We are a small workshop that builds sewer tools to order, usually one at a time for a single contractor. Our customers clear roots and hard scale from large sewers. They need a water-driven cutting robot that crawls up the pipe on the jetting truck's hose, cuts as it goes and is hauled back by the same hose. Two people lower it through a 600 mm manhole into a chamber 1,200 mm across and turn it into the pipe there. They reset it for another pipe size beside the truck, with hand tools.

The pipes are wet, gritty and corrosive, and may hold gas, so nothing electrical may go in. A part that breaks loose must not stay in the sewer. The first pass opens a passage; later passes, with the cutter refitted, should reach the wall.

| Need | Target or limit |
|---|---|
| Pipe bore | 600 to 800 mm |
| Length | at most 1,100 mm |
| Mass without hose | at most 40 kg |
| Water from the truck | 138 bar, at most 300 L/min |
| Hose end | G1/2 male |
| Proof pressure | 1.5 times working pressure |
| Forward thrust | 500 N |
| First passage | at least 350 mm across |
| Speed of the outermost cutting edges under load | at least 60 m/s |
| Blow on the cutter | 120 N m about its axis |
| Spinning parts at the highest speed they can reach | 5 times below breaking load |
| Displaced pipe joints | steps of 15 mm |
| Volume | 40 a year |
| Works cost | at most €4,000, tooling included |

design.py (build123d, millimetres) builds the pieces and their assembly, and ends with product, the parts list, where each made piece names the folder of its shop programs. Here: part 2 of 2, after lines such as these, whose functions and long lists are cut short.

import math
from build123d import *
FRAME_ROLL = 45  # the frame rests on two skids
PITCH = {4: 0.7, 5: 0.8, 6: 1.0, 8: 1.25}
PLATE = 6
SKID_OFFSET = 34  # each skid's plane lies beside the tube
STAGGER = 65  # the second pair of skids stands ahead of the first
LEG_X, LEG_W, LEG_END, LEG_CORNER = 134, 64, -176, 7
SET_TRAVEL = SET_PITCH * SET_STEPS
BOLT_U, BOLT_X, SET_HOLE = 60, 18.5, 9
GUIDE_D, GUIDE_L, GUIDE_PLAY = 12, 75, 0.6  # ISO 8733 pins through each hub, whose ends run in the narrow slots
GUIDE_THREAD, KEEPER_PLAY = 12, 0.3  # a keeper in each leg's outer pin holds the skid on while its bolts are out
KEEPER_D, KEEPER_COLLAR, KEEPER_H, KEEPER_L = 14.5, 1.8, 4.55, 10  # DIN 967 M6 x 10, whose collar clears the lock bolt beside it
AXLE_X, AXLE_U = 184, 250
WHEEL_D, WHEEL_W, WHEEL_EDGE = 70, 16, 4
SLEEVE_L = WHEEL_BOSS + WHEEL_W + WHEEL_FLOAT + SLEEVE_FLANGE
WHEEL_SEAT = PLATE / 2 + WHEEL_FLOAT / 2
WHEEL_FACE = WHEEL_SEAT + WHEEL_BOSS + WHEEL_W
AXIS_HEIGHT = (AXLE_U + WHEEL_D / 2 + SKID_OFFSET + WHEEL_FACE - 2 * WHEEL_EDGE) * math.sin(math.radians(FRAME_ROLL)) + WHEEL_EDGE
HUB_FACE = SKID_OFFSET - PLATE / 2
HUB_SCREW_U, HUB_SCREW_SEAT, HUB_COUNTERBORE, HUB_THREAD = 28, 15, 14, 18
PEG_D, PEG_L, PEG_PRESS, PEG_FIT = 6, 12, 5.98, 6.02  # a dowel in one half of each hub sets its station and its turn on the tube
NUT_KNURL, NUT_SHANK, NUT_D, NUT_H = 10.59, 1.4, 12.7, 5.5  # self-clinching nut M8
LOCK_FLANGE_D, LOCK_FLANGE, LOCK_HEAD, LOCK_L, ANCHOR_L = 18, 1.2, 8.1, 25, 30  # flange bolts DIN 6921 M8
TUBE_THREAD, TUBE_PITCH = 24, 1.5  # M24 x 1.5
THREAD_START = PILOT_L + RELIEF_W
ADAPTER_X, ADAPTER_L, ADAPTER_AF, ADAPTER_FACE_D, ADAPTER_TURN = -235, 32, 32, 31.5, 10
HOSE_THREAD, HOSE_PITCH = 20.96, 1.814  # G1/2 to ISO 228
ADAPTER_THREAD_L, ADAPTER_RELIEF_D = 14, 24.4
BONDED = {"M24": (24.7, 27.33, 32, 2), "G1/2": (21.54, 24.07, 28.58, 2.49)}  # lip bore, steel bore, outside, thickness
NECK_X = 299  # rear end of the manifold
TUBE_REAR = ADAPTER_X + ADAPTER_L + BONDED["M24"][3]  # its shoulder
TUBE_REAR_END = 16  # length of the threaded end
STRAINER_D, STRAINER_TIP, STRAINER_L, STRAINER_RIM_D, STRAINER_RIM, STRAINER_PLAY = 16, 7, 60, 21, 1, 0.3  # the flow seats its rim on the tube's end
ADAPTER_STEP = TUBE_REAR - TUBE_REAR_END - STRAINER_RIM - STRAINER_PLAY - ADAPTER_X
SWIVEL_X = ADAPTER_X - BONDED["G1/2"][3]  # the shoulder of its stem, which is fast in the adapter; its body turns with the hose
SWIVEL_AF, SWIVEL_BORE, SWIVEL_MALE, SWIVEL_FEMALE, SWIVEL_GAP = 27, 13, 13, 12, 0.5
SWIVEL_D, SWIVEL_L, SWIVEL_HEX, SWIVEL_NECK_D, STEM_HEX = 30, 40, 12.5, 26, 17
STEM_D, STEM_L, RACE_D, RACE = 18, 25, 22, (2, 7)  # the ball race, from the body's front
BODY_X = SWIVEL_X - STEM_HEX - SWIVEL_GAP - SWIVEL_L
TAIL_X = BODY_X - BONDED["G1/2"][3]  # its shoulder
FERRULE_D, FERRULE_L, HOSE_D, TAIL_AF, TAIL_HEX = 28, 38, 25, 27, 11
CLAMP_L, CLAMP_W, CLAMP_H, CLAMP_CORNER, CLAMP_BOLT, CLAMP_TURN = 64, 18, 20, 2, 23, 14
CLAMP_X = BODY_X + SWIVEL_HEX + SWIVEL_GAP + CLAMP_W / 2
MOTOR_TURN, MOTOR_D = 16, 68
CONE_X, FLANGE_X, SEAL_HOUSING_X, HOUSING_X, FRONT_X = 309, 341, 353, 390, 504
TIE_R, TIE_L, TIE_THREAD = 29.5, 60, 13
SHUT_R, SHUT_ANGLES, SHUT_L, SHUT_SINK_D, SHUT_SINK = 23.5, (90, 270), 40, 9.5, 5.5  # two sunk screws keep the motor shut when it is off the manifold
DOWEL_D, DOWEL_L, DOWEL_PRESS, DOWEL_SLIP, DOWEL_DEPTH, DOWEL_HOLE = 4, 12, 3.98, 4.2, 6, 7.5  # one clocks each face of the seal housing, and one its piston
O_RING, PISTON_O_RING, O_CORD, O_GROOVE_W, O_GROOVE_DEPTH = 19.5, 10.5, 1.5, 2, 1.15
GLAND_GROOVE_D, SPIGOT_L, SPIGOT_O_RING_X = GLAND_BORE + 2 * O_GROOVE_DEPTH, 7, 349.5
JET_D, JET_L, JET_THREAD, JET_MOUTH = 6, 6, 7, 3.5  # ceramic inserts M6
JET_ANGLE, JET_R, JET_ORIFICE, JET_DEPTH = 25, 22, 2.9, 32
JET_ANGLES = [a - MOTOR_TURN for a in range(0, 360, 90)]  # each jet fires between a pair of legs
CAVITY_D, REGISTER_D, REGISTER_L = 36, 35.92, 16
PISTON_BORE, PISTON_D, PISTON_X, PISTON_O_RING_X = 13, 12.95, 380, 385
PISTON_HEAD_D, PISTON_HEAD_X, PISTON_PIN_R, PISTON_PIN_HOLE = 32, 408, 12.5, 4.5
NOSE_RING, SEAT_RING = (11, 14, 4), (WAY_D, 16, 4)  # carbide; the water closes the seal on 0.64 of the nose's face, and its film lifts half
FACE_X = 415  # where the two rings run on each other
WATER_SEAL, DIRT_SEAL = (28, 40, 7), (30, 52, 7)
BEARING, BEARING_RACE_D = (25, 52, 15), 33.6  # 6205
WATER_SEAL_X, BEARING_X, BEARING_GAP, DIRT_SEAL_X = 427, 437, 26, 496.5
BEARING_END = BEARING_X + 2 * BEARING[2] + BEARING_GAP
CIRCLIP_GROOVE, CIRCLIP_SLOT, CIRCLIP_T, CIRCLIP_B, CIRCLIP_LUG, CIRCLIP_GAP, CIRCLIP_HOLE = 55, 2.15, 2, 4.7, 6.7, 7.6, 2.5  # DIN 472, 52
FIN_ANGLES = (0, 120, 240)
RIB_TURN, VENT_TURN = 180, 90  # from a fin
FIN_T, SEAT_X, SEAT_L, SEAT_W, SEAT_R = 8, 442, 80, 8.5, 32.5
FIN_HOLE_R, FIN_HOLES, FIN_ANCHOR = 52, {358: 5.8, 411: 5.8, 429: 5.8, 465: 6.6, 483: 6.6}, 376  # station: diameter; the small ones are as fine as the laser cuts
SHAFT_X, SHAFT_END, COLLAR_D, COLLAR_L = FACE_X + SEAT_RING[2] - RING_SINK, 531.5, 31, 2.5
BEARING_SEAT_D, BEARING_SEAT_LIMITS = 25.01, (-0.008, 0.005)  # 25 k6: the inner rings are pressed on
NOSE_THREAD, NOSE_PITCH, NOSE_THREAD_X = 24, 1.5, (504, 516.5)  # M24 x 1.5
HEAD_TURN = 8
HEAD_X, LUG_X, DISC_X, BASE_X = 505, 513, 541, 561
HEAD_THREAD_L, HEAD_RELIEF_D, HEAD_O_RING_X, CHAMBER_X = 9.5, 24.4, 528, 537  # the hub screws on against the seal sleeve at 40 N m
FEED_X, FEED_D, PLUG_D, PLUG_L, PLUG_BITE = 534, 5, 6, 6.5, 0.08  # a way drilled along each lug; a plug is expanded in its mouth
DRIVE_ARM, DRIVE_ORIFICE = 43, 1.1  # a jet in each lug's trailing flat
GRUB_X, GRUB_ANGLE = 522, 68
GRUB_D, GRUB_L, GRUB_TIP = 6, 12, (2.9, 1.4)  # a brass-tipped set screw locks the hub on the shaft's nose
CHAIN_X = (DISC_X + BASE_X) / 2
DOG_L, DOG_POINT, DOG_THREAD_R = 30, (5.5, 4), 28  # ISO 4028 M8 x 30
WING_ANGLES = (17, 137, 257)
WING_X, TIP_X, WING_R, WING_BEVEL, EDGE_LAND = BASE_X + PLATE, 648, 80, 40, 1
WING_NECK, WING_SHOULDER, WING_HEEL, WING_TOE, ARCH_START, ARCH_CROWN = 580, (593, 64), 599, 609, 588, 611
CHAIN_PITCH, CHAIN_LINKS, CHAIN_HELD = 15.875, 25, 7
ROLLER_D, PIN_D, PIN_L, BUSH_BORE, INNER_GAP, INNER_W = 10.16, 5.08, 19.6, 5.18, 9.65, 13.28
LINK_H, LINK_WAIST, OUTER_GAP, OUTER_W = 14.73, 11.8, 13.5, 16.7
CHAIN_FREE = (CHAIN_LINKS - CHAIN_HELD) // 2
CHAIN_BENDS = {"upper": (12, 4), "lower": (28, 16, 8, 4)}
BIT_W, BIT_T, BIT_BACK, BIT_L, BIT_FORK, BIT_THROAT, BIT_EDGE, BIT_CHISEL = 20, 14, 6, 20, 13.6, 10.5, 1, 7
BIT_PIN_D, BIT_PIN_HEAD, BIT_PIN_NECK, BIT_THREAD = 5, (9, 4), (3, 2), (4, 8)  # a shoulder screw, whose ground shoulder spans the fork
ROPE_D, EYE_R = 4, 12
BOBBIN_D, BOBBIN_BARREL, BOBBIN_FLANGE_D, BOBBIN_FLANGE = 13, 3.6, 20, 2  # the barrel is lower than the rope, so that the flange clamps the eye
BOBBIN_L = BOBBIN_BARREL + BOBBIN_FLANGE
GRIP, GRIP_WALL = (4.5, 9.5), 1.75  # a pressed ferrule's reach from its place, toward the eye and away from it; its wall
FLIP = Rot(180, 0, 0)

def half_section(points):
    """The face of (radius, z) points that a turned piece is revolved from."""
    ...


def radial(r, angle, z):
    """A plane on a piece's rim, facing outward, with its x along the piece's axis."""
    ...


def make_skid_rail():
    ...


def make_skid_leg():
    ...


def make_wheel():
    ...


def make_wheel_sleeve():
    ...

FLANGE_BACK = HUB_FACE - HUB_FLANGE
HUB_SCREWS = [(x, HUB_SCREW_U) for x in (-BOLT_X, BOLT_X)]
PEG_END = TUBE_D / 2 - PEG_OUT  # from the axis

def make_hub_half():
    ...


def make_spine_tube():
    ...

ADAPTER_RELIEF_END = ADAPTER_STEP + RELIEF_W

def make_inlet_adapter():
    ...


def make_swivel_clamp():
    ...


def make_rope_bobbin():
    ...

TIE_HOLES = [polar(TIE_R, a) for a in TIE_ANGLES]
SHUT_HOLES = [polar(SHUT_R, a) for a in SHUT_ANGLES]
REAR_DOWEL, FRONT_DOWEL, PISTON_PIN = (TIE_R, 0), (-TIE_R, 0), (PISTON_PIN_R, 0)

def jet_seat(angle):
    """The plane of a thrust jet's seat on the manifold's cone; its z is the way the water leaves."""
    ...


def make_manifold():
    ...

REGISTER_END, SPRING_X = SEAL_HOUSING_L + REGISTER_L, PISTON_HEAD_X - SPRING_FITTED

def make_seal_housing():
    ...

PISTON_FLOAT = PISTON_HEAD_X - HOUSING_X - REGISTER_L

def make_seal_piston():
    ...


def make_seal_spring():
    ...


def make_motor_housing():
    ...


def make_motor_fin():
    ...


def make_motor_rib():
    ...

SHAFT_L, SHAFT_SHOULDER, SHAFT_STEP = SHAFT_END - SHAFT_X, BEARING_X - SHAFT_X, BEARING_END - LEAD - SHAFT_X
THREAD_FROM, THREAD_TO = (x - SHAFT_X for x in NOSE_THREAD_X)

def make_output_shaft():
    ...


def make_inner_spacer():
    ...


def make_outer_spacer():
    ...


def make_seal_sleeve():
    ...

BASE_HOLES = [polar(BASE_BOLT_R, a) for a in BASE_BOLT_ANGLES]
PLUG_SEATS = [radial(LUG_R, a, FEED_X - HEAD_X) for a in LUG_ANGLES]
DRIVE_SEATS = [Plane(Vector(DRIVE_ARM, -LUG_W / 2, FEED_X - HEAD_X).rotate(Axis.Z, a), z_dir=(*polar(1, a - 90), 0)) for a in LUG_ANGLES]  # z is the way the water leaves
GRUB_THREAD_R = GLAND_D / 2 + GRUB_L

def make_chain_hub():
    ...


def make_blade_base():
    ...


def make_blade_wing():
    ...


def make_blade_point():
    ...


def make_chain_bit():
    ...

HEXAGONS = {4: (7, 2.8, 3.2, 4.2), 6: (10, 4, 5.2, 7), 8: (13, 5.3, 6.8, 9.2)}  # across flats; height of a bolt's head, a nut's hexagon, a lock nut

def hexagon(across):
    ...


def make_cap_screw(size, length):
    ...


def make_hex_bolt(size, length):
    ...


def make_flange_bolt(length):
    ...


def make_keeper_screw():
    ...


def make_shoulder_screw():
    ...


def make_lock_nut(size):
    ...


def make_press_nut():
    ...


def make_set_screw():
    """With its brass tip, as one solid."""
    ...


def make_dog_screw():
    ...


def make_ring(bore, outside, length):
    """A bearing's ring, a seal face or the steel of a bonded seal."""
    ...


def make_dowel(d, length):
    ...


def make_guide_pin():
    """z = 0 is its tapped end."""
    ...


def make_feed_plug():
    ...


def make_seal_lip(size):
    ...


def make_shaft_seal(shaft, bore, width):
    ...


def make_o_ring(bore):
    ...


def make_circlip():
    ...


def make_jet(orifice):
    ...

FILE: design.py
def make_strainer():
    r, tip, mesh = STRAINER_D / 2, STRAINER_TIP / 2, 0.5
    with BuildPart() as strainer:
        revolve(half_section([(r - mesh, 0), (STRAINER_RIM_D / 2, 0), (STRAINER_RIM_D / 2, STRAINER_RIM), (r, STRAINER_RIM), (r, STRAINER_RIM + 2), (tip, STRAINER_L), (0, STRAINER_L),
                              (0, STRAINER_L - mesh), (tip - mesh, STRAINER_L - mesh), (r - mesh, STRAINER_RIM + 2)]), Axis.Z)
        with BuildSketch(*[radial(0, a, STRAINER_L / 2) for a in range(0, 360, 90)]):
            SlotOverall(STRAINER_L - 8, 3)
        extrude(amount=r, mode=Mode.SUBTRACT)
    return strainer.part


def make_swivel_body():
    """z = 0 is its face toward the hose."""
    bore, socket, neck, collar = SWIVEL_BORE / 2, STEM_D / 2 + 0.03, SWIVEL_NECK_D / 2, SWIVEL_HEX + CLAMP_W + 2 * SWIVEL_GAP
    near, far = (SWIVEL_L - z for z in RACE)
    with BuildPart() as body:
        revolve(half_section([(0, 0), (neck, 0), (neck, collar), (SWIVEL_D / 2, collar), (SWIVEL_D / 2, SWIVEL_L - 1), (SWIVEL_D / 2 - 1, SWIVEL_L), (0, SWIVEL_L)]), Axis.Z)
        extrude(hexagon(SWIVEL_AF), SWIVEL_HEX, dir=(0, 0, 1))
        revolve(half_section([(0, 0), (HOSE_THREAD / 2, 0), (HOSE_THREAD / 2, SWIVEL_FEMALE), (bore, SWIVEL_FEMALE), (bore, SWIVEL_L - STEM_L), (socket, SWIVEL_L - STEM_L),
                              (socket, far), (RACE_D / 2, far), (RACE_D / 2, near), (socket, near), (socket, SWIVEL_L), (0, SWIVEL_L)]), Axis.Z, mode=Mode.SUBTRACT)
    return body.part


def make_swivel_stem():
    """z = 0 is its shoulder."""
    r, male, front = STEM_D / 2, HOSE_THREAD / 2, -STEM_HEX - SWIVEL_GAP
    near, far, end = front - RACE[0] - 0.05, front - RACE[1] + 0.05, front - STEM_L + 0.05
    with BuildPart() as stem:
        revolve(half_section([(0, end), (r, end), (r, far), (RACE_D / 2, far), (RACE_D / 2, near), (r, near), (r, 0), (male, 0), (male, SWIVEL_MALE - 1), (male - 1, SWIVEL_MALE), (0, SWIVEL_MALE)]), Axis.Z)
        extrude(hexagon(SWIVEL_AF), -STEM_HEX, dir=(0, 0, 1))
        Cylinder(SWIVEL_BORE / 2, -2 * end, mode=Mode.SUBTRACT)
    return stem.part


def make_hose_tail():
    r = FERRULE_D / 2
    crimps = [(r - depth, -TAIL_HEX - z) for start in (5, 12, 19) for depth, z in ((0, start), (0.5, start + 1), (0.5, start + 3), (0, start + 4))]
    with BuildPart() as tail:
        revolve(half_section([(0, SWIVEL_MALE), (HOSE_THREAD / 2, SWIVEL_MALE), (HOSE_THREAD / 2, 0), (r - 1, 0), (r - 1, -TAIL_HEX), (r, -TAIL_HEX - 1), *crimps,
                              (r, -FERRULE_L), (0, -FERRULE_L)]), Axis.Z)
        extrude(hexagon(TAIL_AF), -TAIL_HEX, dir=(0, 0, 1))
        Cylinder(SWIVEL_BORE / 2, 2 * FERRULE_L, mode=Mode.SUBTRACT)
    return tail.part


def link_plate():
    with BuildSketch() as plate:
        with Locations((0, 0), (CHAIN_PITCH, 0)):
            Circle(LINK_H / 2)
        Rectangle(CHAIN_PITCH, LINK_WAIST, align=(Align.MIN, Align.CENTER))
    return plate.sketch


def make_inner_link():
    with BuildPart() as link:
        for z in (INNER_GAP / 2, -INNER_W / 2):
            extrude(Pos(0, 0, z) * link_plate(), (INNER_W - INNER_GAP) / 2)
        with Locations((0, 0), (CHAIN_PITCH, 0)):
            Cylinder(ROLLER_D / 2, INNER_GAP)
            Cylinder(BUSH_BORE / 2, INNER_W, mode=Mode.SUBTRACT)
    return link.part


def make_outer_link():
    with BuildPart() as link:
        for z in (OUTER_GAP / 2, -OUTER_W / 2):
            extrude(Pos(0, 0, z) * link_plate(), (OUTER_W - OUTER_GAP) / 2)
        with Locations((0, 0), (CHAIN_PITCH, 0)):
            Cylinder(PIN_D / 2, PIN_L)
    return link.part


def make_rope_ferrule():
    """As pressed. The two strands run along x, side by side in y."""
    with BuildPart() as ferrule:
        with BuildSketch(Plane.YZ.offset(-GRIP[0])):
            SlotOverall(2 * ROPE_D + 2 * GRIP_WALL, ROPE_D + 2 * GRIP_WALL)
            SlotOverall(2 * ROPE_D, ROPE_D, mode=Mode.SUBTRACT)
        extrude(amount=sum(GRIP))
    return ferrule.part


# ---------------------------------------------------------------- places

FRAME = Pos(0, 0, AXIS_HEIGHT) * Rot(FRAME_ROLL, 0, 0)  # takes (x, u, v) to the floor's frame


def along(x, turn=0):
    """A place on the tube's axis, with z forward and x turned from u toward v."""
    return FRAME * Location(Plane((x, 0, 0), x_dir=(0, 1, 0), z_dir=(1, 0, 0))) * Rot(0, 0, turn)


def motor(x):
    return along(x, MOTOR_TURN)


def head(x):
    return along(x, HEAD_TURN)


def blade_plane(x, turn):
    """For flat pieces that stand out from the axis: x forward, y outward."""
    return FRAME * Pos(x, 0, 0) * Rot(turn, 0, 0)


def point(place, at=(0, 0, 0)):
    return [round(c, 4) + 0.0 for c in (place * Pos(*at)).position]


def way(place, toward=(0, 0, 1)):
    return [round(c, 6) + 0.0 for c in (place * Pos(*toward)).position - place.position]


# name: turn about the tube, station, side of the tube, and for each leg the row of its outer bolt
SKIDS = {"top": (0, 0, 1, (-1, -1)), "near": (90, STAGGER, -1, (-1, 1)), "bottom": (180, 0, 1, (-1, -1)), "far": (270, STAGGER, -1, (1, 1))}
SKID_AT = {name: blade_plane(x, turn) * Pos(0, 0, side * SKID_OFFSET) for name, (turn, x, side, _) in SKIDS.items()}
LEG_AT = [at * Pos(x, 0, 0) for at in SKID_AT.values() for x in (-LEG_X, LEG_X)]
AXLE_AT = [at * Pos(x, AXLE_U, 0) for at in SKID_AT.values() for x in (-AXLE_X, AXLE_X)]
WHEEL_AT = [at * side for at in AXLE_AT for side in (Location(), FLIP)]
# each hub half, with y toward its skid and z out through its leg; each lock bolt on its half
HALF_AT = [blade_plane(x + leg, turn) * Rot(0, 90 * (1 - side), 0) for turn, x, side, _ in SKIDS.values() for leg in (-LEG_X, LEG_X)]
LOCK_AT = [half * Pos(end * row * side * BOLT_X, end * BOLT_U, 0)
           for k, (_, _, side, rows) in enumerate(SKIDS.values()) for half, row in zip(HALF_AT[2 * k:], rows) for end in (1, -1)]
GUIDE_AT = [at * Pos(0, BOLT_U, 0) for at in HALF_AT]
PEGGED = range(4)  # the halves that carry a dowel
LEG_FACE = HUB_FACE + PLATE
KEEPER_AT = [at * Pos(0, 0, LEG_FACE + KEEPER_PLAY) for at in GUIDE_AT]
LONG_LOCKS = (7, 12, 14, 15)  # the lock bolts that also anchor a sling
SHORT_LOCKS = [k for k in range(len(LOCK_AT)) if k not in LONG_LOCKS]
FIN_AT = [blade_plane(SEAT_X, MOTOR_TURN + a) for a in FIN_ANGLES]
FIN_EYE_AT = [at * Pos(FIN_ANCHOR - SEAT_X, FIN_HOLE_R, 0) * side for at, side in zip(FIN_AT, (Location(), FLIP, FLIP))]
CLAMP_AT = [blade_plane(CLAMP_X, CLAMP_TURN + a) for a in (0, 180)]
BOBBIN_AT = [*[LOCK_AT[k] * Pos(0, 0, LEG_FACE) for k in LONG_LOCKS], *[at * Pos(0, 0, FIN_T / 2) for at in FIN_EYE_AT], *[at * Pos(0, CLAMP_BOLT, CLAMP_H) for at in CLAMP_AT]]
EYE_AT = [(at * Pos(0, 0, BOBBIN_BARREL / 2), BOBBIN_D) for at in BOBBIN_AT] + [(GUIDE_AT[2] * Pos(0, 0, 5), GUIDE_D)]
GRUB_AT = head(GRUB_X) * Location(radial(GRUB_THREAD_R, GRUB_ANGLE, 0))
THRUST_AT = [motor(NECK_X) * Location(jet_seat(a)) for a in JET_ANGLES]
DRIVE_AT, PLUG_AT = ([head(HEAD_X) * Location(seat) for seat in seats] for seats in (DRIVE_SEATS, PLUG_SEATS))
DOWEL_AT = [motor(x - DOWEL_DEPTH) * Pos(*spot) for x, spot in ((SEAL_HOUSING_X, REAR_DOWEL), (HOUSING_X, FRONT_DOWEL), (HOUSING_X + REGISTER_L, PISTON_PIN))]


def chain_end(turn, bends):
    """The free links of one end of the chain, and its bit."""
    place, places = head(CHAIN_X) * Rot(0, 0, turn) * Pos(CHAIN_HELD * CHAIN_PITCH / 2, 0, 0), []
    for k in range(CHAIN_FREE + 1):
        places.append(place * Rot(0, 0, bends[k] if k < len(bends) else 0))
        place = places[-1] * Pos(CHAIN_PITCH, 0, 0)
    return places


HELD_AT = [head(CHAIN_X) * Pos((k - CHAIN_HELD / 2) * CHAIN_PITCH, 0, 0) for k in range(CHAIN_HELD)]
FREE_AT = {name: chain_end(turn, bends) for (name, bends), turn in zip(CHAIN_BENDS.items(), (0, 180))}
BIT_AT = [places[-1] for places in FREE_AT.values()]

# Each end of a sling: what its eye goes round, where its ferrule lies, the way the rope leaves the ferrule, and the side that the rope's cut end lies on
SLINGS = [
    ((4, (337, 60, 24), (-1, -0.05, -0.2), (-1, 0.3, 0.15)), (0, (248, 44, -38), (0.85, 0.1, 0.5), (1, 0.3, -0.15)), []),
    ((5, (337, -37, 46), (-1, -0.05, 0.05), (-1, 0.55, 0.1)), (3, (254, -38, 60), (1, 0.1, -0.1), (1, 0.7, 0.6)), []),
    ((6, (339, -25, -55), (-1, -0.15, -0.15), (-1, -0.2, 0.45)), (2, (254, -43, -60), (1, 0.1, -0.05), (1, -0.4, 0.1)), []),
    ((7, (-246, 17, 32), (1, 0.05, 0.15), (1, -0.3, 0.15)), (9, (-108, 10, 58), (-1, 0.2, -0.1), (-1, -0.3, 0)), []),
    ((8, (-246, -24, -28), (1, -0.2, -0.25), (1, -0.45, 0.35)), (1, (-82, -51, -58), (-1, 0, -0.1), (-1, 0.05, 0.35)), [((-150, -47, -55), (1, -0.1, -0.08))]),
]


def sling_end(eye, ferrule, leaves, tail):
    """The rope from its cut end, round its eye and out through the ferrule; the ferrule's place."""
    seat, barrel = EYE_AT[eye]
    normal, ferrule = Vector(way(seat)), Vector(point(FRAME, ferrule))
    leaves, tail = Vector(way(FRAME, leaves)).normalized(), Vector(way(FRAME, tail)).normalized()
    normal *= math.copysign(1, normal.cross(leaves).dot(tail))
    pull = (ferrule - seat.position - normal * normal.dot(ferrule - seat.position)).normalized()
    across, beside = normal.cross(pull), normal.cross(leaves).normalized()
    centre = seat.position + pull * (EYE_R - (barrel + ROPE_D) / 2)
    dead, live, near, far = ferrule + beside * ROPE_D / 2, ferrule - beside * ROPE_D / 2, leaves * GRIP[0], leaves * GRIP[1]
    path = [(dead + far, -leaves), (dead - near, -leaves), (centre + across * EYE_R, -pull),
            (centre - pull * EYE_R, -across), (centre - across * EYE_R, pull), (live - near, leaves), (live + far, leaves)]
    return path, Location(Plane(ferrule, x_dir=leaves, z_dir=leaves.cross(-beside)))


SLING_ENDS = [sling_end(*end) for first, second, _ in SLINGS for end in (first, second)]


CLAMP_ENDS = (6, 8)  # the ends whose eyes are on the swivel clamp


def sling_path(k):
    first = [("swivel clamp" if 2 * k in CLAMP_ENDS else "frame", at, toward) for at, toward in SLING_ENDS[2 * k][0]]
    between = [("frame", Vector(point(FRAME, at)), Vector(way(FRAME, toward)).normalized()) for at, toward in SLINGS[k][2]]
    second = [("frame", at, -toward) for at, toward in SLING_ENDS[2 * k + 1][0][::-1]]
    return [[body, [round(c, 2) for c in at], [round(c, 3) for c in toward]] for body, at, toward in first + between + second]


if __name__ == "__main__":
    rail, leg, wheel, sleeve, half = make_skid_rail(), make_skid_leg(), make_wheel(), make_wheel_sleeve(), make_hub_half()
    fin, rib, wing, bit, clamp, bobbin = make_motor_fin(), make_motor_rib(), make_blade_wing(), make_chain_bit(), make_swivel_clamp(), make_rope_bobbin()
    inner_link, outer_link, ferrule = make_inner_link(), make_outer_link(), make_rope_ferrule()
    thrust_jet, drive_jet, plug, o_ring = make_jet(JET_ORIFICE), make_jet(DRIVE_ORIFICE), make_feed_plug(), make_o_ring(O_RING)
    axle, hub_screw, tie_screw, shut_screw = make_cap_screw(8, 60), make_cap_screw(8, 30), make_cap_screw(5, TIE_L), make_cap_screw(5, SHUT_L)
    blade_screw, fin_bolt, clamp_bolt, dog_screw = make_hex_bolt(6, 16), make_hex_bolt(8, 25), make_hex_bolt(8, 45), make_dog_screw()
    lock_bolt, anchor_bolt, bit_bolt, keeper = make_flange_bolt(LOCK_L), make_flange_bolt(ANCHOR_L), make_shoulder_screw(), make_keeper_screw()
    nut, bit_nut, press_nut = make_lock_nut(8), make_lock_nut(BIT_THREAD[0]), make_press_nut()
    guide, peg, dowel = make_guide_pin(), make_dowel(PEG_D, PEG_L), make_dowel(DOWEL_D, DOWEL_L)
    inner_ring, outer_ring = make_ring(BEARING[0], BEARING_RACE_D, BEARING[2]), make_ring(BEARING_RACE_D + 0.1, BEARING[1], BEARING[2])
    swivel_seal, swivel_lip = make_ring(*BONDED["G1/2"][1:]), make_seal_lip("G1/2")
    bearing_x = (BEARING_X, BEARING_END - BEARING[2])

    assembly = Compound(children=[
        along(TUBE_REAR) * make_spine_tube(),  # Spine tube-1
        *[at * half for at in HALF_AT],  # Hub half
        *[at * Pos(x, u, HUB_SCREW_SEAT) * hub_screw for at in HALF_AT for x, u in HUB_SCREWS],  # Hub screw
        *[HALF_AT[k] * Pos(0, 0, PEG_END) * peg for k in PEGGED],  # Hub dowel
        *[at * guide for at in KEEPER_AT],  # Guide pin
        *[at * keeper for at in KEEPER_AT],  # Keeper screw
        *[at * rail for at in SKID_AT.values()],  # Skid rail
        *[at * leg for at in LEG_AT],  # Skid leg
        *[at * Pos(0, 0, WHEEL_SEAT) * wheel for at in WHEEL_AT],  # Wheel
        *[at * Pos(0, 0, PLATE / 2) * sleeve for at in WHEEL_AT],  # Wheel sleeve
        *[at * FLIP * Pos(0, 0, PLATE / 2 + SLEEVE_L) * axle for at in AXLE_AT],  # Axle screw
        *[at * Pos(0, 0, PLATE / 2 + SLEEVE_L) * nut for at in AXLE_AT],  # Axle nut
        *[LOCK_AT[k] * Pos(0, 0, LEG_FACE) * lock_bolt for k in SHORT_LOCKS],  # Lock bolt
        *[LOCK_AT[k] * Pos(0, 0, LEG_FACE + BOBBIN_L) * anchor_bolt for k in LONG_LOCKS],  # Anchor bolt
        *[at * Pos(0, 0, FLANGE_BACK) * FLIP * press_nut for at in LOCK_AT],  # Press nut
        along(ADAPTER_X, ADAPTER_TURN) * make_inlet_adapter(),  # Inlet adapter-1
        along(ADAPTER_X + ADAPTER_STEP + STRAINER_PLAY) * make_strainer(),  # Strainer-1
        along(ADAPTER_X + ADAPTER_L) * make_ring(*BONDED["M24"][1:]),  # Tube seal ring-1
        along(ADAPTER_X + ADAPTER_L) * make_seal_lip("M24"),  # Tube seal lip-1
        *[along(x) * swivel_seal for x in (SWIVEL_X, TAIL_X)],  # Swivel seal ring
        *[along(x) * swivel_lip for x in (SWIVEL_X, TAIL_X)],  # Swivel seal lip
        along(BODY_X) * make_swivel_body(),  # Swivel body-1
        along(SWIVEL_X) * make_swivel_stem(),  # Swivel stem-1
        along(TAIL_X) * make_hose_tail(),  # Hose tail-1
        *[at * clamp for at in CLAMP_AT],  # Swivel clamp
        *[at * Pos(0, CLAMP_BOLT, CLAMP_H + BOBBIN_L) * clamp_bolt for at in CLAMP_AT],  # Clamp bolt
        motor(NECK_X) * make_manifold(),  # Manifold-1
        *[at * thrust_jet for at in THRUST_AT],  # Thrust jet
        motor(SEAL_HOUSING_X) * make_seal_housing(),  # Seal housing-1
        motor(PISTON_X) * make_seal_piston(),  # Seal piston-1
        motor(SPRING_X) * make_seal_spring(),  # Seal spring-1
        motor(PISTON_O_RING_X) * make_o_ring(PISTON_O_RING),  # Piston O-ring-1
        motor(FACE_X - NOSE_RING[2]) * make_ring(*NOSE_RING),  # Nose ring-1
        motor(FACE_X) * make_ring(*SEAT_RING),  # Seat ring-1
        *[motor(x) * o_ring for x in (SPIGOT_O_RING_X, HEAD_O_RING_X)],  # O-ring
        *[motor(FLANGE_X) * Pos(*at) * FLIP * tie_screw for at in TIE_HOLES],  # Tie screw
        *[motor(SEAL_HOUSING_X + SHUT_SINK) * Pos(*at) * FLIP * shut_screw for at in SHUT_HOLES],  # Housing screw
        *[at * dowel for at in DOWEL_AT],  # Motor dowel
        motor(HOUSING_X) * make_motor_housing(),  # Motor housing-1
        *[at * fin for at in FIN_AT],  # Motor fin
        *[at * Rot(RIB_TURN, 0, 0) * rib for at in FIN_AT],  # Motor rib
        *[at * Pos(0, 0, FIN_T / 2 + BOBBIN_L) * fin_bolt for at in FIN_EYE_AT],  # Fin bolt
        *[at * Pos(0, 0, -FIN_T / 2) * FLIP * nut for at in FIN_EYE_AT],  # Fin nut
        motor(SHAFT_X) * make_output_shaft(),  # Output shaft-1
        motor(WATER_SEAL_X + WATER_SEAL[2]) * FLIP * make_shaft_seal(*WATER_SEAL),  # Water seal-1
        *[motor(x) * inner_ring for x in bearing_x],  # Bearing inner ring
        *[motor(x) * outer_ring for x in bearing_x],  # Bearing outer ring
        motor(BEARING_X + BEARING[2]) * make_inner_spacer(),  # Inner spacer-1
        motor(BEARING_X + BEARING[2]) * make_outer_spacer(),  # Outer spacer-1
        motor(BEARING_END + (CIRCLIP_SLOT - CIRCLIP_T) / 2) * make_circlip(),  # Circlip-1
        motor(BEARING_END) * make_seal_sleeve(),  # Seal sleeve-1
        motor(DIRT_SEAL_X) * make_shaft_seal(*DIRT_SEAL),  # Dirt seal-1
        head(HEAD_X) * make_chain_hub(),  # Chain hub-1
        GRUB_AT * make_set_screw(),  # Hub set screw-1
        *[at * drive_jet for at in DRIVE_AT],  # Drive jet
        *[at * plug for at in PLUG_AT],  # Feed plug
        *[head(CHAIN_X) * Location(radial(DOG_L, a, 0)) * dog_screw for a in (90, 270)],  # Chain screw
        *[at * inner_link for at in HELD_AT[1::2] + [at for places in FREE_AT.values() for at in places[:-1:2]]],  # Inner link
        *[at * outer_link for at in HELD_AT[::2] + [at for places in FREE_AT.values() for at in places[1:-1:2]]],  # Outer link
        *[at * bit for at in BIT_AT],  # Chain bit
        *[at * FLIP * Pos(0, 0, BIT_W / 2) * bit_bolt for at in BIT_AT],  # Bit bolt
        *[at * Pos(0, 0, BIT_W / 2) * bit_nut for at in BIT_AT],  # Bit nut
        head(BASE_X) * make_blade_base(),  # Blade base-1
        *[blade_plane(WING_X, HEAD_TURN + a) * Pos(0, 0, -PLATE / 2) * wing for a in WING_ANGLES],  # Blade wing
        head(ARCH_CROWN) * make_blade_point(),  # Blade point-1
        *[head(WING_X) * Pos(*at) * blade_screw for at in BASE_HOLES],  # Blade screw
        *[at * bobbin for at in BOBBIN_AT],  # Rope bobbin
        *[at * ferrule for _, at in SLING_ENDS],  # Rope ferrule
    ])

    FORWARD, BACK = [1, 0, 0], [-1, 0, 0]
    STEEL = "stainless steel"
    SWIVEL = "high-pressure hose swivel G1/2, 350 bar"
    LOCK_OUT = 360 * 30  # a lock bolt, screwed right out
    BIT_SWING = 90  # a bit is flung straight, and folds back when it strikes

    def copies(name, *numbers):
        return [f"{name}-{n}" for n in numbers]

    def made(folder, material, finish=STEEL):
        return {"folder": folder, "material": material, "finish": finish}

    def fastener(name, finish=STEEL):
        return {"bought": name, "material": "stainless steel 304", "finish": finish}

    def thread(male, d, pitch, start, end):
        return {"male": male, "d": d, "pitch": pitch, "from": [0, 0, start], "to": [0, 0, end]}

    def put(names, direction, travel):
        return {"put": [names] if isinstance(names, str) else names, "from": direction, "travel": travel}

    def hinge(name, on, place, **more):
        return {"name": name, "type": "hinge", "on": on, "moves": name, "at": point(place), "axis": way(place), **more}

    def bobbins_of(locks):
        return [f"Rope bobbin-{LONG_LOCKS.index(k) + 1}" for k in locks if k in LONG_LOCKS]

    lock_names = {k: f"Anchor bolt-{LONG_LOCKS.index(k) + 1}" if k in LONG_LOCKS else f"Lock bolt-{SHORT_LOCKS.index(k) + 1}" for k in range(len(LOCK_AT))}
    held_links = copies("Inner link", 1, 2, 3) + copies("Outer link", 1, 2, 3, 4)
    free_links = {name: [f"Outer link-{5 + 4 * end + k // 2}" if k % 2 else f"Inner link-{4 + 5 * end + k // 2}" for k in range(CHAIN_FREE)] for end, name in enumerate(FREE_AT)}
    bodies = {
        "frame": ["Spine tube-1"],
        "head": ["Output shaft-1", "Seat ring-1", *copies("Bearing inner ring", 1, 2), "Inner spacer-1", "Seal sleeve-1", "Chain hub-1", "O-ring-2", "Hub set screw-1",
                 *copies("Drive jet", 1, 2, 3, 4), *copies("Feed plug", 1, 2, 3, 4), *copies("Chain screw", 1, 2), *held_links,
                 "Blade base-1", *copies("Blade wing", 1, 2, 3), "Blade point-1", *copies("Blade screw", 1, 2, 3)],
        "seal piston": ["Seal piston-1", "Nose ring-1", "Piston O-ring-1"],
        "swivel": ["Swivel body-1", "Swivel seal ring-2", "Swivel seal lip-2", "Hose tail-1"],
        "swivel clamp": [*copies("Swivel clamp", 1, 2), *copies("Clamp bolt", 1, 2), *copies("Rope bobbin", 8, 9), *[f"Rope ferrule-{k + 1}" for k in CLAMP_ENDS]],
    }
    joints = [
        hinge("head", "frame", head(BEARING_END)),
        {"name": "seal piston", "type": "slide", "on": "frame", "moves": "seal piston", "at": point(motor(PISTON_O_RING_X)), "axis": FORWARD, "range": [-PISTON_FLOAT, 0]},
        hinge("swivel", "frame", along(BODY_X + SWIVEL_L - sum(RACE) / 2)),
        hinge("swivel clamp", "swivel", along(CLAMP_X), slack=True),  # captive between the body's collar and hexagon; its slings keep it from turning with the hose
    ]
    stops = [{"joint": "seal piston", "at": 0, "between": ["Nose ring-1", "Seat ring-1"]}, {"joint": "seal piston", "at": -PISTON_FLOAT, "between": ["Seal piston-1", "Seal housing-1"]}]
    skid_steps = []
    for n, (name, at) in enumerate(SKID_AT.items()):
        skid, legs, axles, locks = f"{name} skid", (2 * n + 1, 2 * n + 2), (2 * n + 1, 2 * n + 2), range(4 * n, 4 * n + 4)
        bodies[skid] = [f"Skid rail-{n + 1}", *copies("Skid leg", *legs), *copies("Wheel sleeve", *[k + 1 for k in locks]), *copies("Axle screw", *axles), *copies("Axle nut", *axles)]
        for k in locks:
            bodies[f"lock {k + 1}"] = [lock_names[k], *bobbins_of([k])]  # a bobbin comes away with its bolt
            joints.append({"name": f"lock {k + 1}", "type": "screw", "on": "frame", "moves": f"lock {k + 1}", "at": point(LOCK_AT[k], (0, 0, FLANGE_BACK)), "axis": way(LOCK_AT[k]),
                           "pitch": PITCH[8], "range": [0, LOCK_OUT], "comes_out": True})
        # With its bolts out a skid slides on its guide pins, under their keepers; the tool is rolled off the two that it stands on
        joints.append({"name": skid, "type": "slide", "on": "frame", "moves": skid, "at": point(at), "axis": way(at, (0, 1, 0)), "range": [0, SET_TRAVEL],
                       "after": {f"lock {k + 1}": LOCK_OUT for k in locks}, "holds_by": [f"Hub half-{legs[0]}", f"Skid leg-{legs[0]}"]})
        stops += [{"joint": skid, "at": end, "between": [f"Skid leg-{legs[0]}", f"Guide pin-{2 * n + 1}"]} for end in (0, SET_TRAVEL)]
        for k in locks:
            bodies[f"wheel {k + 1}"] = [f"Wheel-{k + 1}"]
            joints.append(hinge(f"wheel {k + 1}", skid, WHEEL_AT[k] * Pos(0, 0, WHEEL_FACE - WHEEL_W / 2)))
        outer, inner, out = way(at), way(at, (0, 0, -1)), way(LOCK_AT[locks[0]])
        skid_steps += [
            {"group": skid, "steps": [{"put": [f"Skid rail-{n + 1}"]}, put(copies("Skid leg", *legs), outer, 20),
                                      put(copies("Wheel", 4 * n + 2, 4 * n + 4), inner, 30), put(copies("Wheel sleeve", 4 * n + 2, 4 * n + 4), inner, 30), put(copies("Axle screw", *axles), inner, 70),
                                      put(copies("Wheel", 4 * n + 1, 4 * n + 3), outer, 45), put(copies("Wheel sleeve", 4 * n + 1, 4 * n + 3), outer, 45), put(copies("Axle nut", *axles), outer, 30)]},
            {"put": [f"@{skid}"], "path": [[c * (PLATE + 2) for c in out], [c * 480 for c in way(at, (0, 1, 0))]]},
            put(copies("Keeper screw", *legs) + bobbins_of(locks), out, 20), put([lock_names[k] for k in locks], out, 50),
        ]
    for end, (name, places) in enumerate(FREE_AT.items()):
        on = "head"
        for k, at in enumerate(places[:-1]):
            link = f"{name} link {k + 1}"
            bodies[link] = [free_links[name][k]]
            joints.append(hinge(link, on, at, slack=True))
            on = link
        bodies[f"{name} bit"] = [f"{part}-{end + 1}" for part in ("Chain bit", "Bit bolt", "Bit nut")]
        joints.append(hinge(f"{name} bit", on, places[-1], range=[-BIT_SWING, BIT_SWING], holds_by="load"))

    hub_steps = []
    for k, at in enumerate(HALF_AT):
        pegs = [put(f"Hub dowel-{k + 1}", way(at, (0, 0, -1)), 30)] if k in PEGGED else []
        hub_steps += [{"group": f"hub half {k + 1}", "steps": [{"put": [f"Hub half-{k + 1}"]}, put(copies("Press nut", 2 * k + 1, 2 * k + 2), way(at, (0, 0, -1)), 25), *pegs,
                                                               put(f"Guide pin-{k + 1}", way(at), 80)]},
                      put(f"@hub half {k + 1}", way(at), 80)]
    hub_steps += [put(copies("Hub screw", 2 * k + 1, 2 * k + 2), way(at), 50) for k, at in enumerate(HALF_AT)]
    bearing_seat = [BEARING_SEAT_D / 2, 0, SHAFT_SHOULDER + BEARING[2] / 2]
    upper_locks = [f"lock {k}" for k in range(1, 9)]
    flung = {f"{name} link {k + 1}": -bend for name, bends in CHAIN_BENDS.items() for k, bend in enumerate(bends)}

    product = {
        "name": "Pipe crawler cutting robot",
        "yearly": 40,
        "pieces": {
            "Spine tube": {**made("spine_tube", "stainless steel 304"), "threads": [thread(True, TUBE_THREAD, TUBE_PITCH, -THREAD_START, -TUBE_REAR_END)]},
            "Hub half": made("hub_half", "aluminium 6061-T6", "aluminium"),
            "Skid rail": made("skid_rail", "stainless steel 304"),
            "Skid leg": made("skid_leg", "stainless steel 304"),
            "Wheel": made("wheel", "acetal (POM)", "white plastic"),
            "Wheel sleeve": made("wheel_sleeve", "stainless steel 303"),
            "Inlet adapter": {**made("inlet_adapter", "stainless steel 303"), "threads": [thread(False, HOSE_THREAD, HOSE_PITCH, 0, ADAPTER_THREAD_L), thread(False, TUBE_THREAD, TUBE_PITCH, ADAPTER_L, ADAPTER_RELIEF_END)]},
            "Swivel clamp": made("swivel_clamp", "aluminium 6061-T6", "aluminium"),
            "Rope bobbin": made("rope_bobbin", "stainless steel 303"),
            "Manifold": made("manifold", "stainless steel 316"),
            "Seal housing": made("seal_housing", "stainless steel 316"),
            "Seal piston": made("seal_piston", "stainless steel 316"),
            "Seal spring": made("seal_spring", "stainless steel 304"),
            "Motor housing": made("motor_housing", "stainless steel 304"),
            "Motor fin": made("motor_fin", "stainless steel 304"),
            "Motor rib": made("motor_rib", "stainless steel 304"),
            "Output shaft": {**made("output_shaft", "stainless steel 420"), "threads": [thread(True, NOSE_THREAD, NOSE_PITCH, THREAD_FROM, THREAD_TO)]},
            "Inner spacer": made("inner_spacer", "stainless steel 304"),
            "Outer spacer": made("outer_spacer", "stainless steel 304"),
            "Seal sleeve": made("seal_sleeve", "stainless steel 420"),
            "Chain hub": {**made("chain_hub", "stainless steel 304"), "threads": [thread(False, NOSE_THREAD, NOSE_PITCH, 0, HEAD_THREAD_L)]},

            "Blade base": made("blade_base", "structural steel S355", "#1238e0 paint"),
            "Blade wing": made("blade_wing", "wear steel 450 HB", "#1238e0 paint"),
            "Blade point": made("blade_point", "structural steel S355", "#1238e0 paint"),
            "Chain bit": made("chain_bit", "alloy steel 42CrMo4", "grey steel"),
            "Hub screw": fastener("ISO4762 M8x30"),
            "Hub dowel": fastener(f"ISO2338 {PEG_D}x{PEG_L}"),
            "Guide pin": {**fastener(f"parallel pin with internal thread ISO 8733 {GUIDE_D} m6 x {GUIDE_L}, M6, stainless"), "grams": 64, "threads": [thread(False, 6, PITCH[6], 0, -GUIDE_THREAD)]},
            "Keeper screw": {**fastener(f"pan head screw with collar DIN 967 M6 x {KEEPER_L}, stainless"), "grams": 6, "threads": [thread(True, 6, PITCH[6], 0, -KEEPER_L)]},
            "Axle screw": fastener("ISO4762 M8x60", "dark grey steel"),
            "Axle nut": fastener("ISO7040 M8", "dark grey steel"),
            **{name: {**fastener(f"serrated hex flange bolt M8 x {length}, DIN 6921, A2-70"), "grams": grams, "threads": [thread(True, 8, PITCH[8], -2 * PITCH[8], -length)]}
               for name, length, grams in (("Lock bolt", LOCK_L, 19), ("Anchor bolt", ANCHOR_L, 20))},
            "Press nut": {**fastener("self-clinching nut M8, stainless"), "grams": 3.5, "threads": [thread(False, 8, PITCH[8], -NUT_SHANK, NUT_H)]},
            "Clamp bolt": fastener("ISO4017 M8x45"),
            "Fin bolt": fastener("ISO4017 M8x25"),
            "Fin nut": fastener("ISO7040 M8"),
            "Tie screw": {**fastener(f"ISO4762 M5x{TIE_L}"), "material": "stainless steel 316"},  # class 80, 6 kN each against 5.4 kN of water in all: the faces stay shut to 400 N m
            "Housing screw": {**fastener(f"ISO4762 M5x{SHUT_L}"), "material": "stainless steel 316"},
            "Motor dowel": fastener(f"ISO2338 {DOWEL_D}x{DOWEL_L}"),
            "Hub set screw": {**fastener(f"set screw with brass tip M{GRUB_D} x {GRUB_L}, stainless"), "grams": 1.7, "threads": [thread(True, GRUB_D, PITCH[6], 0, GRUB_TIP[1] - GRUB_L)]},
            "Bit bolt": {"bought": f"shoulder screw {BIT_PIN_D} x {BIT_W}, M4, 12.9, zinc flake", "material": "alloy steel 12.9", "finish": "zinc steel", "grams": 5.5,
                         "threads": [thread(True, BIT_THREAD[0], PITCH[4], -BIT_W - BIT_PIN_NECK[1], -BIT_W - BIT_THREAD[1])]},
            "Bit nut": {"bought": "all-metal lock nut DIN 980 M4, class 10, zinc flake", "material": "steel, class 10", "finish": "zinc steel", "grams": 1,
                        "threads": [thread(False, BIT_THREAD[0], PITCH[4], 0, HEXAGONS[4][3])]},  # tight on the shoulder, so that the bit still swings
            "Blade screw": fastener("ISO4017 M6x16"),
            "Chain screw": {"bought": "dog point set screw ISO 4028 M8 x 30, 45H, zinc flake", "material": "alloy steel 42CrMo4", "finish": "dark grey steel", "grams": 10,
                            "threads": [thread(True, 8, PITCH[8], 0, DOG_POINT[1] + 1.25 - DOG_L)]},  # their tips meet between the middle rollers and lock each other
            "O-ring": {"bought": f"ORING {O_RING}x{O_CORD}", "material": "rubber NBR", "finish": "black rubber"},  # 90 Shore
            "Piston O-ring": {"bought": f"ORING {PISTON_O_RING}x{O_CORD}", "material": "rubber NBR", "finish": "black rubber"},
            "Nose ring": {"bought": "lapped carbide seal ring 11 x 14 x 4", "material": "tungsten carbide", "finish": "grey steel", "grams": 3.5},
            "Seat ring": {"bought": "lapped carbide seal ring 8 x 16 x 4", "material": "tungsten carbide", "finish": "grey steel", "grams": 9},
            "Bearing inner ring": {"bought": "BEARING 6205", "material": "stainless steel 420", "finish": STEEL},  # 6205-2RS, stainless
            "Bearing outer ring": {"bought": "BEARING 6205", "material": "stainless steel 420", "finish": STEEL},
            "Circlip": {"bought": "bore circlip DIN 472 52 x 2, groove 55 x 2.15", "material": "stainless spring steel 301", "finish": STEEL, "grams": 8.8, "flexible": True},
            "Water seal": {"bought": "rotary shaft seal 28 x 40 x 7, type A, fkm", "material": "rubber FKM", "finish": "black rubber", "grams": 10},  # both are greased behind the lip
            "Dirt seal": {"bought": "rotary shaft seal 30 x 52 x 7, type A, fkm", "material": "rubber FKM", "finish": "black rubber", "grams": 19},
            "Tube seal ring": {"bought": "bonded seal M24, 24.7 x 32 x 2, nitrile, 400 bar", "material": "stainless steel 316", "finish": STEEL, "grams": 3.4},
            "Tube seal lip": {"bought": "bonded seal M24, 24.7 x 32 x 2, nitrile, 400 bar", "material": "rubber NBR", "finish": "black rubber", "grams": 0.3},
            "Swivel seal ring": {"bought": "bonded seal G 1/2, 21.54 x 28.58 x 2.49, nitrile, 400 bar", "material": "stainless steel 316", "finish": STEEL, "grams": 3.6},
            "Swivel seal lip": {"bought": "bonded seal G 1/2, 21.54 x 28.58 x 2.49, nitrile, 400 bar", "material": "rubber NBR", "finish": "black rubber", "grams": 0.3},
            "Swivel body": {"bought": SWIVEL, "material": "stainless steel 304", "finish": STEEL, "grams": 100, "threads": [thread(False, HOSE_THREAD, HOSE_PITCH, 0, SWIVEL_FEMALE)]},
            "Swivel stem": {"bought": SWIVEL, "material": "stainless steel 304", "finish": STEEL, "grams": 120, "threads": [thread(True, HOSE_THREAD, HOSE_PITCH, 0, SWIVEL_MALE)]},
            "Hose tail": {"bought": "crimped tail of the leader hose DN16, G1/2 male, 250 bar", "material": "stainless steel 304", "finish": "dark grey steel", "grams": 90, "threads": [thread(True, HOSE_THREAD, HOSE_PITCH, 0, SWIVEL_MALE)]},
            "Strainer": {"bought": "cone strainer for a 16 bore, 60 long, mesh 0.6 mm", "material": "stainless steel 316", "finish": STEEL, "grams": 5},
            **{name: {"bought": f"ceramic jet insert M6, orifice {orifice} mm", "material": "stainless steel 316", "finish": STEEL, "grams": 1, "threads": [thread(True, JET_D, PITCH[6], 0, -JET_L)]}
               for name, orifice in (("Thrust jet", JET_ORIFICE), ("Drive jet", DRIVE_ORIFICE))},
            "Feed plug": {**fastener(f"expander sealing plug {PLUG_D} x {PLUG_L}, stainless, 345 bar"), "grams": 1.3},
            "Inner link": {"bought": "roller chain 10B-1, simplex, 25 pitches", "material": "steel", "finish": "blackened steel", "grams": 16.6},
            "Outer link": {"bought": "roller chain 10B-1, simplex, 25 pitches", "material": "steel", "finish": "blackened steel", "grams": 13.6},
            "Rope ferrule": {"bought": "pressed ferrule for 4 mm wire rope, stainless", "material": "stainless steel 316", "finish": STEEL, "grams": 5},
        },
        "bodies": bodies,
        "joins": [
            *[[f"Skid leg-{k + 1}", f"Skid rail-{k // 2 + 1}", "weld"] for k in range(len(LEG_AT))],  # TIG butt welds, made with the slots on a jig's four pins, and ground flush
            *[[f"Motor {part}-{k}", "Motor housing-1", "weld"] for part in ("fin", "rib") for k in (1, 2, 3)],  # TIG fillets
            ["Spine tube-1", "Manifold-1", "weld"],  # TIG socket weld, throat 5, stronger in bending than the tube; proof tested at 207 bar
            *[[f"Blade wing-{k}", other, "weld"] for other in ("Blade base-1", "Blade point-1") for k in (1, 2, 3)],
            *[[f"Guide pin-{k + 1}", f"Hub half-{k + 1}", "press"] for k in range(len(HALF_AT))],
            *[[f"Press nut-{k + 1}", f"Hub half-{k // 2 + 1}", "press"] for k in range(len(LOCK_AT))],
            *[[f"Hub half-{k + 1}", "Spine tube-1", "clamp"] for k in range(len(HALF_AT))],
            *[[f"Hub dowel-{k + 1}", f"Hub half-{k + 1}", "press"] for k in PEGGED],
            *[[f"Motor dowel-{k}", "Seal housing-1", "press"] for k in (1, 2, 3)],
            *[[name, "Motor housing-1", "press"] for name in ("Water seal-1", "Dirt seal-1")],
            ["Nose ring-1", "Seal piston-1", "press"], ["Seat ring-1", "Output shaft-1", "press"],
            *[[f"Feed plug-{k}", "Chain hub-1", "press"] for k in (1, 2, 3, 4)],
            *[[f"Bearing inner ring-{k}", "Output shaft-1", "press"] for k in (1, 2)],
        ],
        "joints": joints,
        "stops": stops,
        "springs": [{"copy": "Seal spring-1", "from": ["frame", point(motor(SPRING_X))], "to": ["seal piston", point(motor(PISTON_HEAD_X))]}],
        # The drive jets give 3.5 N m at a stand and 3.2 at 3000 rpm, of which seals and bearings take 0.5. The frame holds 20 N m on wet wheels.
        "drives": [{"joint": "head", "by": ["Motor housing-1", "Chain hub-1"], "rated": 2.4, "peak": 3.0, "speed": 18000}],
        "tools": [{"on": "Blade point-1", "at": point(head(TIP_X)), "payload_kg": 0}],
        "rolls": {"along": FORWARD, "wheels": [[f"wheel {k}", f"Wheel-{k}"] for k in (9, 11, 14, 16)]},
        # Supply: water only, 138 bar and 253 L/min from the jetting truck, whose dump valve is the stop. No wires, boards, brake or sensors.
        # Leader hose of 1 m > swivel > strainer > spine tube > manifold; the way to the jets loses 14 to 17 bar. Four jets there take 220 L/min (500 N of thrust).
        # The other 32 L/min pass the face seal and the shaft to the head's four jets. At 3000 rpm the bits run at 68 m/s;
        # the chain's drag in air holds the idle speed to about 3850 rpm, where each half pulls 4.1 kN against a breaking load of 22 kN.
        "cables": [
            {"d": HOSE_D, "finish": "black rubber", "through": [["swivel", point(along(TAIL_X - FERRULE_L)), BACK], ["swivel", [TAIL_X - FERRULE_L - 110, -30, AXIS_HEIGHT - 45], [-0.75, -0.35, -0.55]]]},
            *[{"d": ROPE_D, "finish": STEEL, "through": sling_path(k)} for k in range(len(SLINGS))],
        ],
        # Jets and screws in tapped holes go in with thread locker, and stainless nuts with anti-seize. After use the tool is rinsed and drained.
        "order": [
            {"put": ["Motor housing-1"]},
            *[put(f"Motor fin-{k + 1}", way(at, (0, 1, 0)), 20) for k, at in enumerate(FIN_AT)],
            *[put(f"Motor rib-{k + 1}", way(at, (0, -1, 0)), 20) for k, at in enumerate(FIN_AT)],
            put("Water seal-1", FORWARD, 80),
            {"group": "spindle", "steps": [{"put": ["Output shaft-1"]}, put("Seat ring-1", BACK, 10), put(["Bearing inner ring-1", "Bearing outer ring-1"], FORWARD, 100),
                                           put(["Inner spacer-1", "Outer spacer-1"], FORWARD, 85), put(["Bearing inner ring-2", "Bearing outer ring-2"], FORWARD, 65)]},
            put("@spindle", FORWARD, 100), put("Circlip-1", FORWARD, 55), put("Seal sleeve-1", FORWARD, 55), put("Dirt seal-1", FORWARD, 45),
            {"group": "piston", "steps": [{"put": ["Seal piston-1"]}, put("Nose ring-1", FORWARD, 10), put("Piston O-ring-1", BACK, 15)]},
            {"group": "face seal", "steps": [{"put": ["Seal housing-1"]}, put("Motor dowel-1", BACK, 20), put(copies("Motor dowel", 2, 3), FORWARD, 30),
                                             put("Seal spring-1", FORWARD, 20), put("@piston", FORWARD, 40)]},
            put("@face seal", BACK, 85), put(copies("Housing screw", 1, 2), BACK, 70),
            {"group": "spine", "steps": [{"put": ["Manifold-1"]}, put("Spine tube-1", BACK, 25), put("O-ring-1", FORWARD, 10),
                                         *[put(f"Thrust jet-{k + 1}", way(at), 25) for k, at in enumerate(THRUST_AT)]]},
            put("@spine", BACK, 30), put(copies("Tie screw", *range(1, len(TIE_HOLES) + 1)), BACK, 75),
            put(["Tube seal ring-1", "Tube seal lip-1"], BACK, 25), put("Strainer-1", BACK, 70), put("Inlet adapter-1", BACK, 30),
            *hub_steps, *skid_steps,
            put(["Swivel seal ring-1", "Swivel seal lip-1"], BACK, 10), put(["Swivel body-1", "Swivel stem-1"], BACK, 30),
            put(["Swivel seal ring-2", "Swivel seal lip-2"], BACK, 10), put("Hose tail-1", BACK, 25),
            *[put(f"Swivel clamp-{k + 1}", way(at), 30) for k, at in enumerate(CLAMP_AT)],
            *[put(name, way(at), 55) for k, at in enumerate(CLAMP_AT) for name in (f"Rope bobbin-{k + 8}", f"Clamp bolt-{k + 1}")],
            *[step for k, at in enumerate(FIN_EYE_AT) for step in (put(f"Rope bobbin-{k + 5}", way(at), 20), put(f"Fin bolt-{k + 1}", way(at), 40), put(f"Fin nut-{k + 1}", way(at, (0, 0, -1)), 20))],
            {"group": "rotor", "steps": [{"put": ["Chain hub-1"]}, put("O-ring-2", BACK, 30), *[put(f"Feed plug-{k + 1}", way(at), 15) for k, at in enumerate(PLUG_AT)],
                                         *[put(f"Drive jet-{k + 1}", way(at), 40) for k, at in enumerate(DRIVE_AT)]]},
            put("@rotor", FORWARD, 40), put("Hub set screw-1", way(GRUB_AT), 50),
            put(held_links + [link for links in free_links.values() for link in links], FORWARD, 30),
            *[put(f"Chain screw-{k + 1}", way(head(0), (0, side, 0)), 65) for k, side in enumerate((1, -1))],
            *[put(f"Chain bit-{k + 1}", way(at, (1, 0, 0)), 25) for k, at in enumerate(BIT_AT)], put(copies("Bit bolt", 1, 2), BACK, 35), put(copies("Bit nut", 1, 2), FORWARD, 15),
            {"group": "blade", "steps": [{"put": ["Blade base-1"]}, *[put(f"Blade wing-{k}", FORWARD, 15) for k in (1, 2, 3)], put("Blade point-1", FORWARD, 45)]},
            put("@blade", FORWARD, 20), put(copies("Blade screw", 1, 2, 3), FORWARD, 30),
            # The ropes come with both eyes pressed; one eye is slipped over its guide pin before that hub is closed, and the others go on with their bobbins
            {"put": copies("Rope ferrule", *range(1, 11)), "in_place": "threaded"},
        ],
        "show": [
            {"move": {"head": 180, **flung}, "seconds": 0.7},
            {"move": {"head": 1440, "roll": 300}, "seconds": 2.3, "steady": True},
            {"move": {"head": 2160, "roll": 0}, "seconds": 1.5},
            {"move": {name: LOCK_OUT for name in upper_locks}, "seconds": 0.6},
            {"move": {"top skid": SET_TRAVEL, "near skid": SET_TRAVEL}, "seconds": 1},
            {"move": {name: 0 for name in upper_locks}, "seconds": 0.6},
        ],
        "tolerances": {"Output shaft": {"datums": [bearing_seat, [COLLAR_D / 2 - 1, 0, SHAFT_SHOULDER]], "features": [{"at": bearing_seat, "size": list(BEARING_SEAT_LIMITS)}]}},
        "spec": {
            "size": [984, None, None],
            "grams": 33000,
            "flows": [{"of": "water", "bar": 138, "in": point(along(TAIL_X - FERRULE_L + 2)), "out": point(at, (0, 0, -1)), "bore": bore} for at, bore in ((THRUST_AT[0], 2.5), (DRIVE_AT[0], 0.9))],
            "mates": [["Inlet adapter-1", "G1/2"]],
            "loads": [{"on": "Blade point-1", "newtons": 500, "way": BACK}, {"joint": "head", "newton_metres": 120},  # the jets' thrust; a blow of the spinning head
                      *[{"in": name, "bar": 138} for name in ("Spine tube-1", "Manifold-1", "Seal housing-1", "Seal piston-1", "Output shaft-1", "Chain hub-1")]],
        },
    }
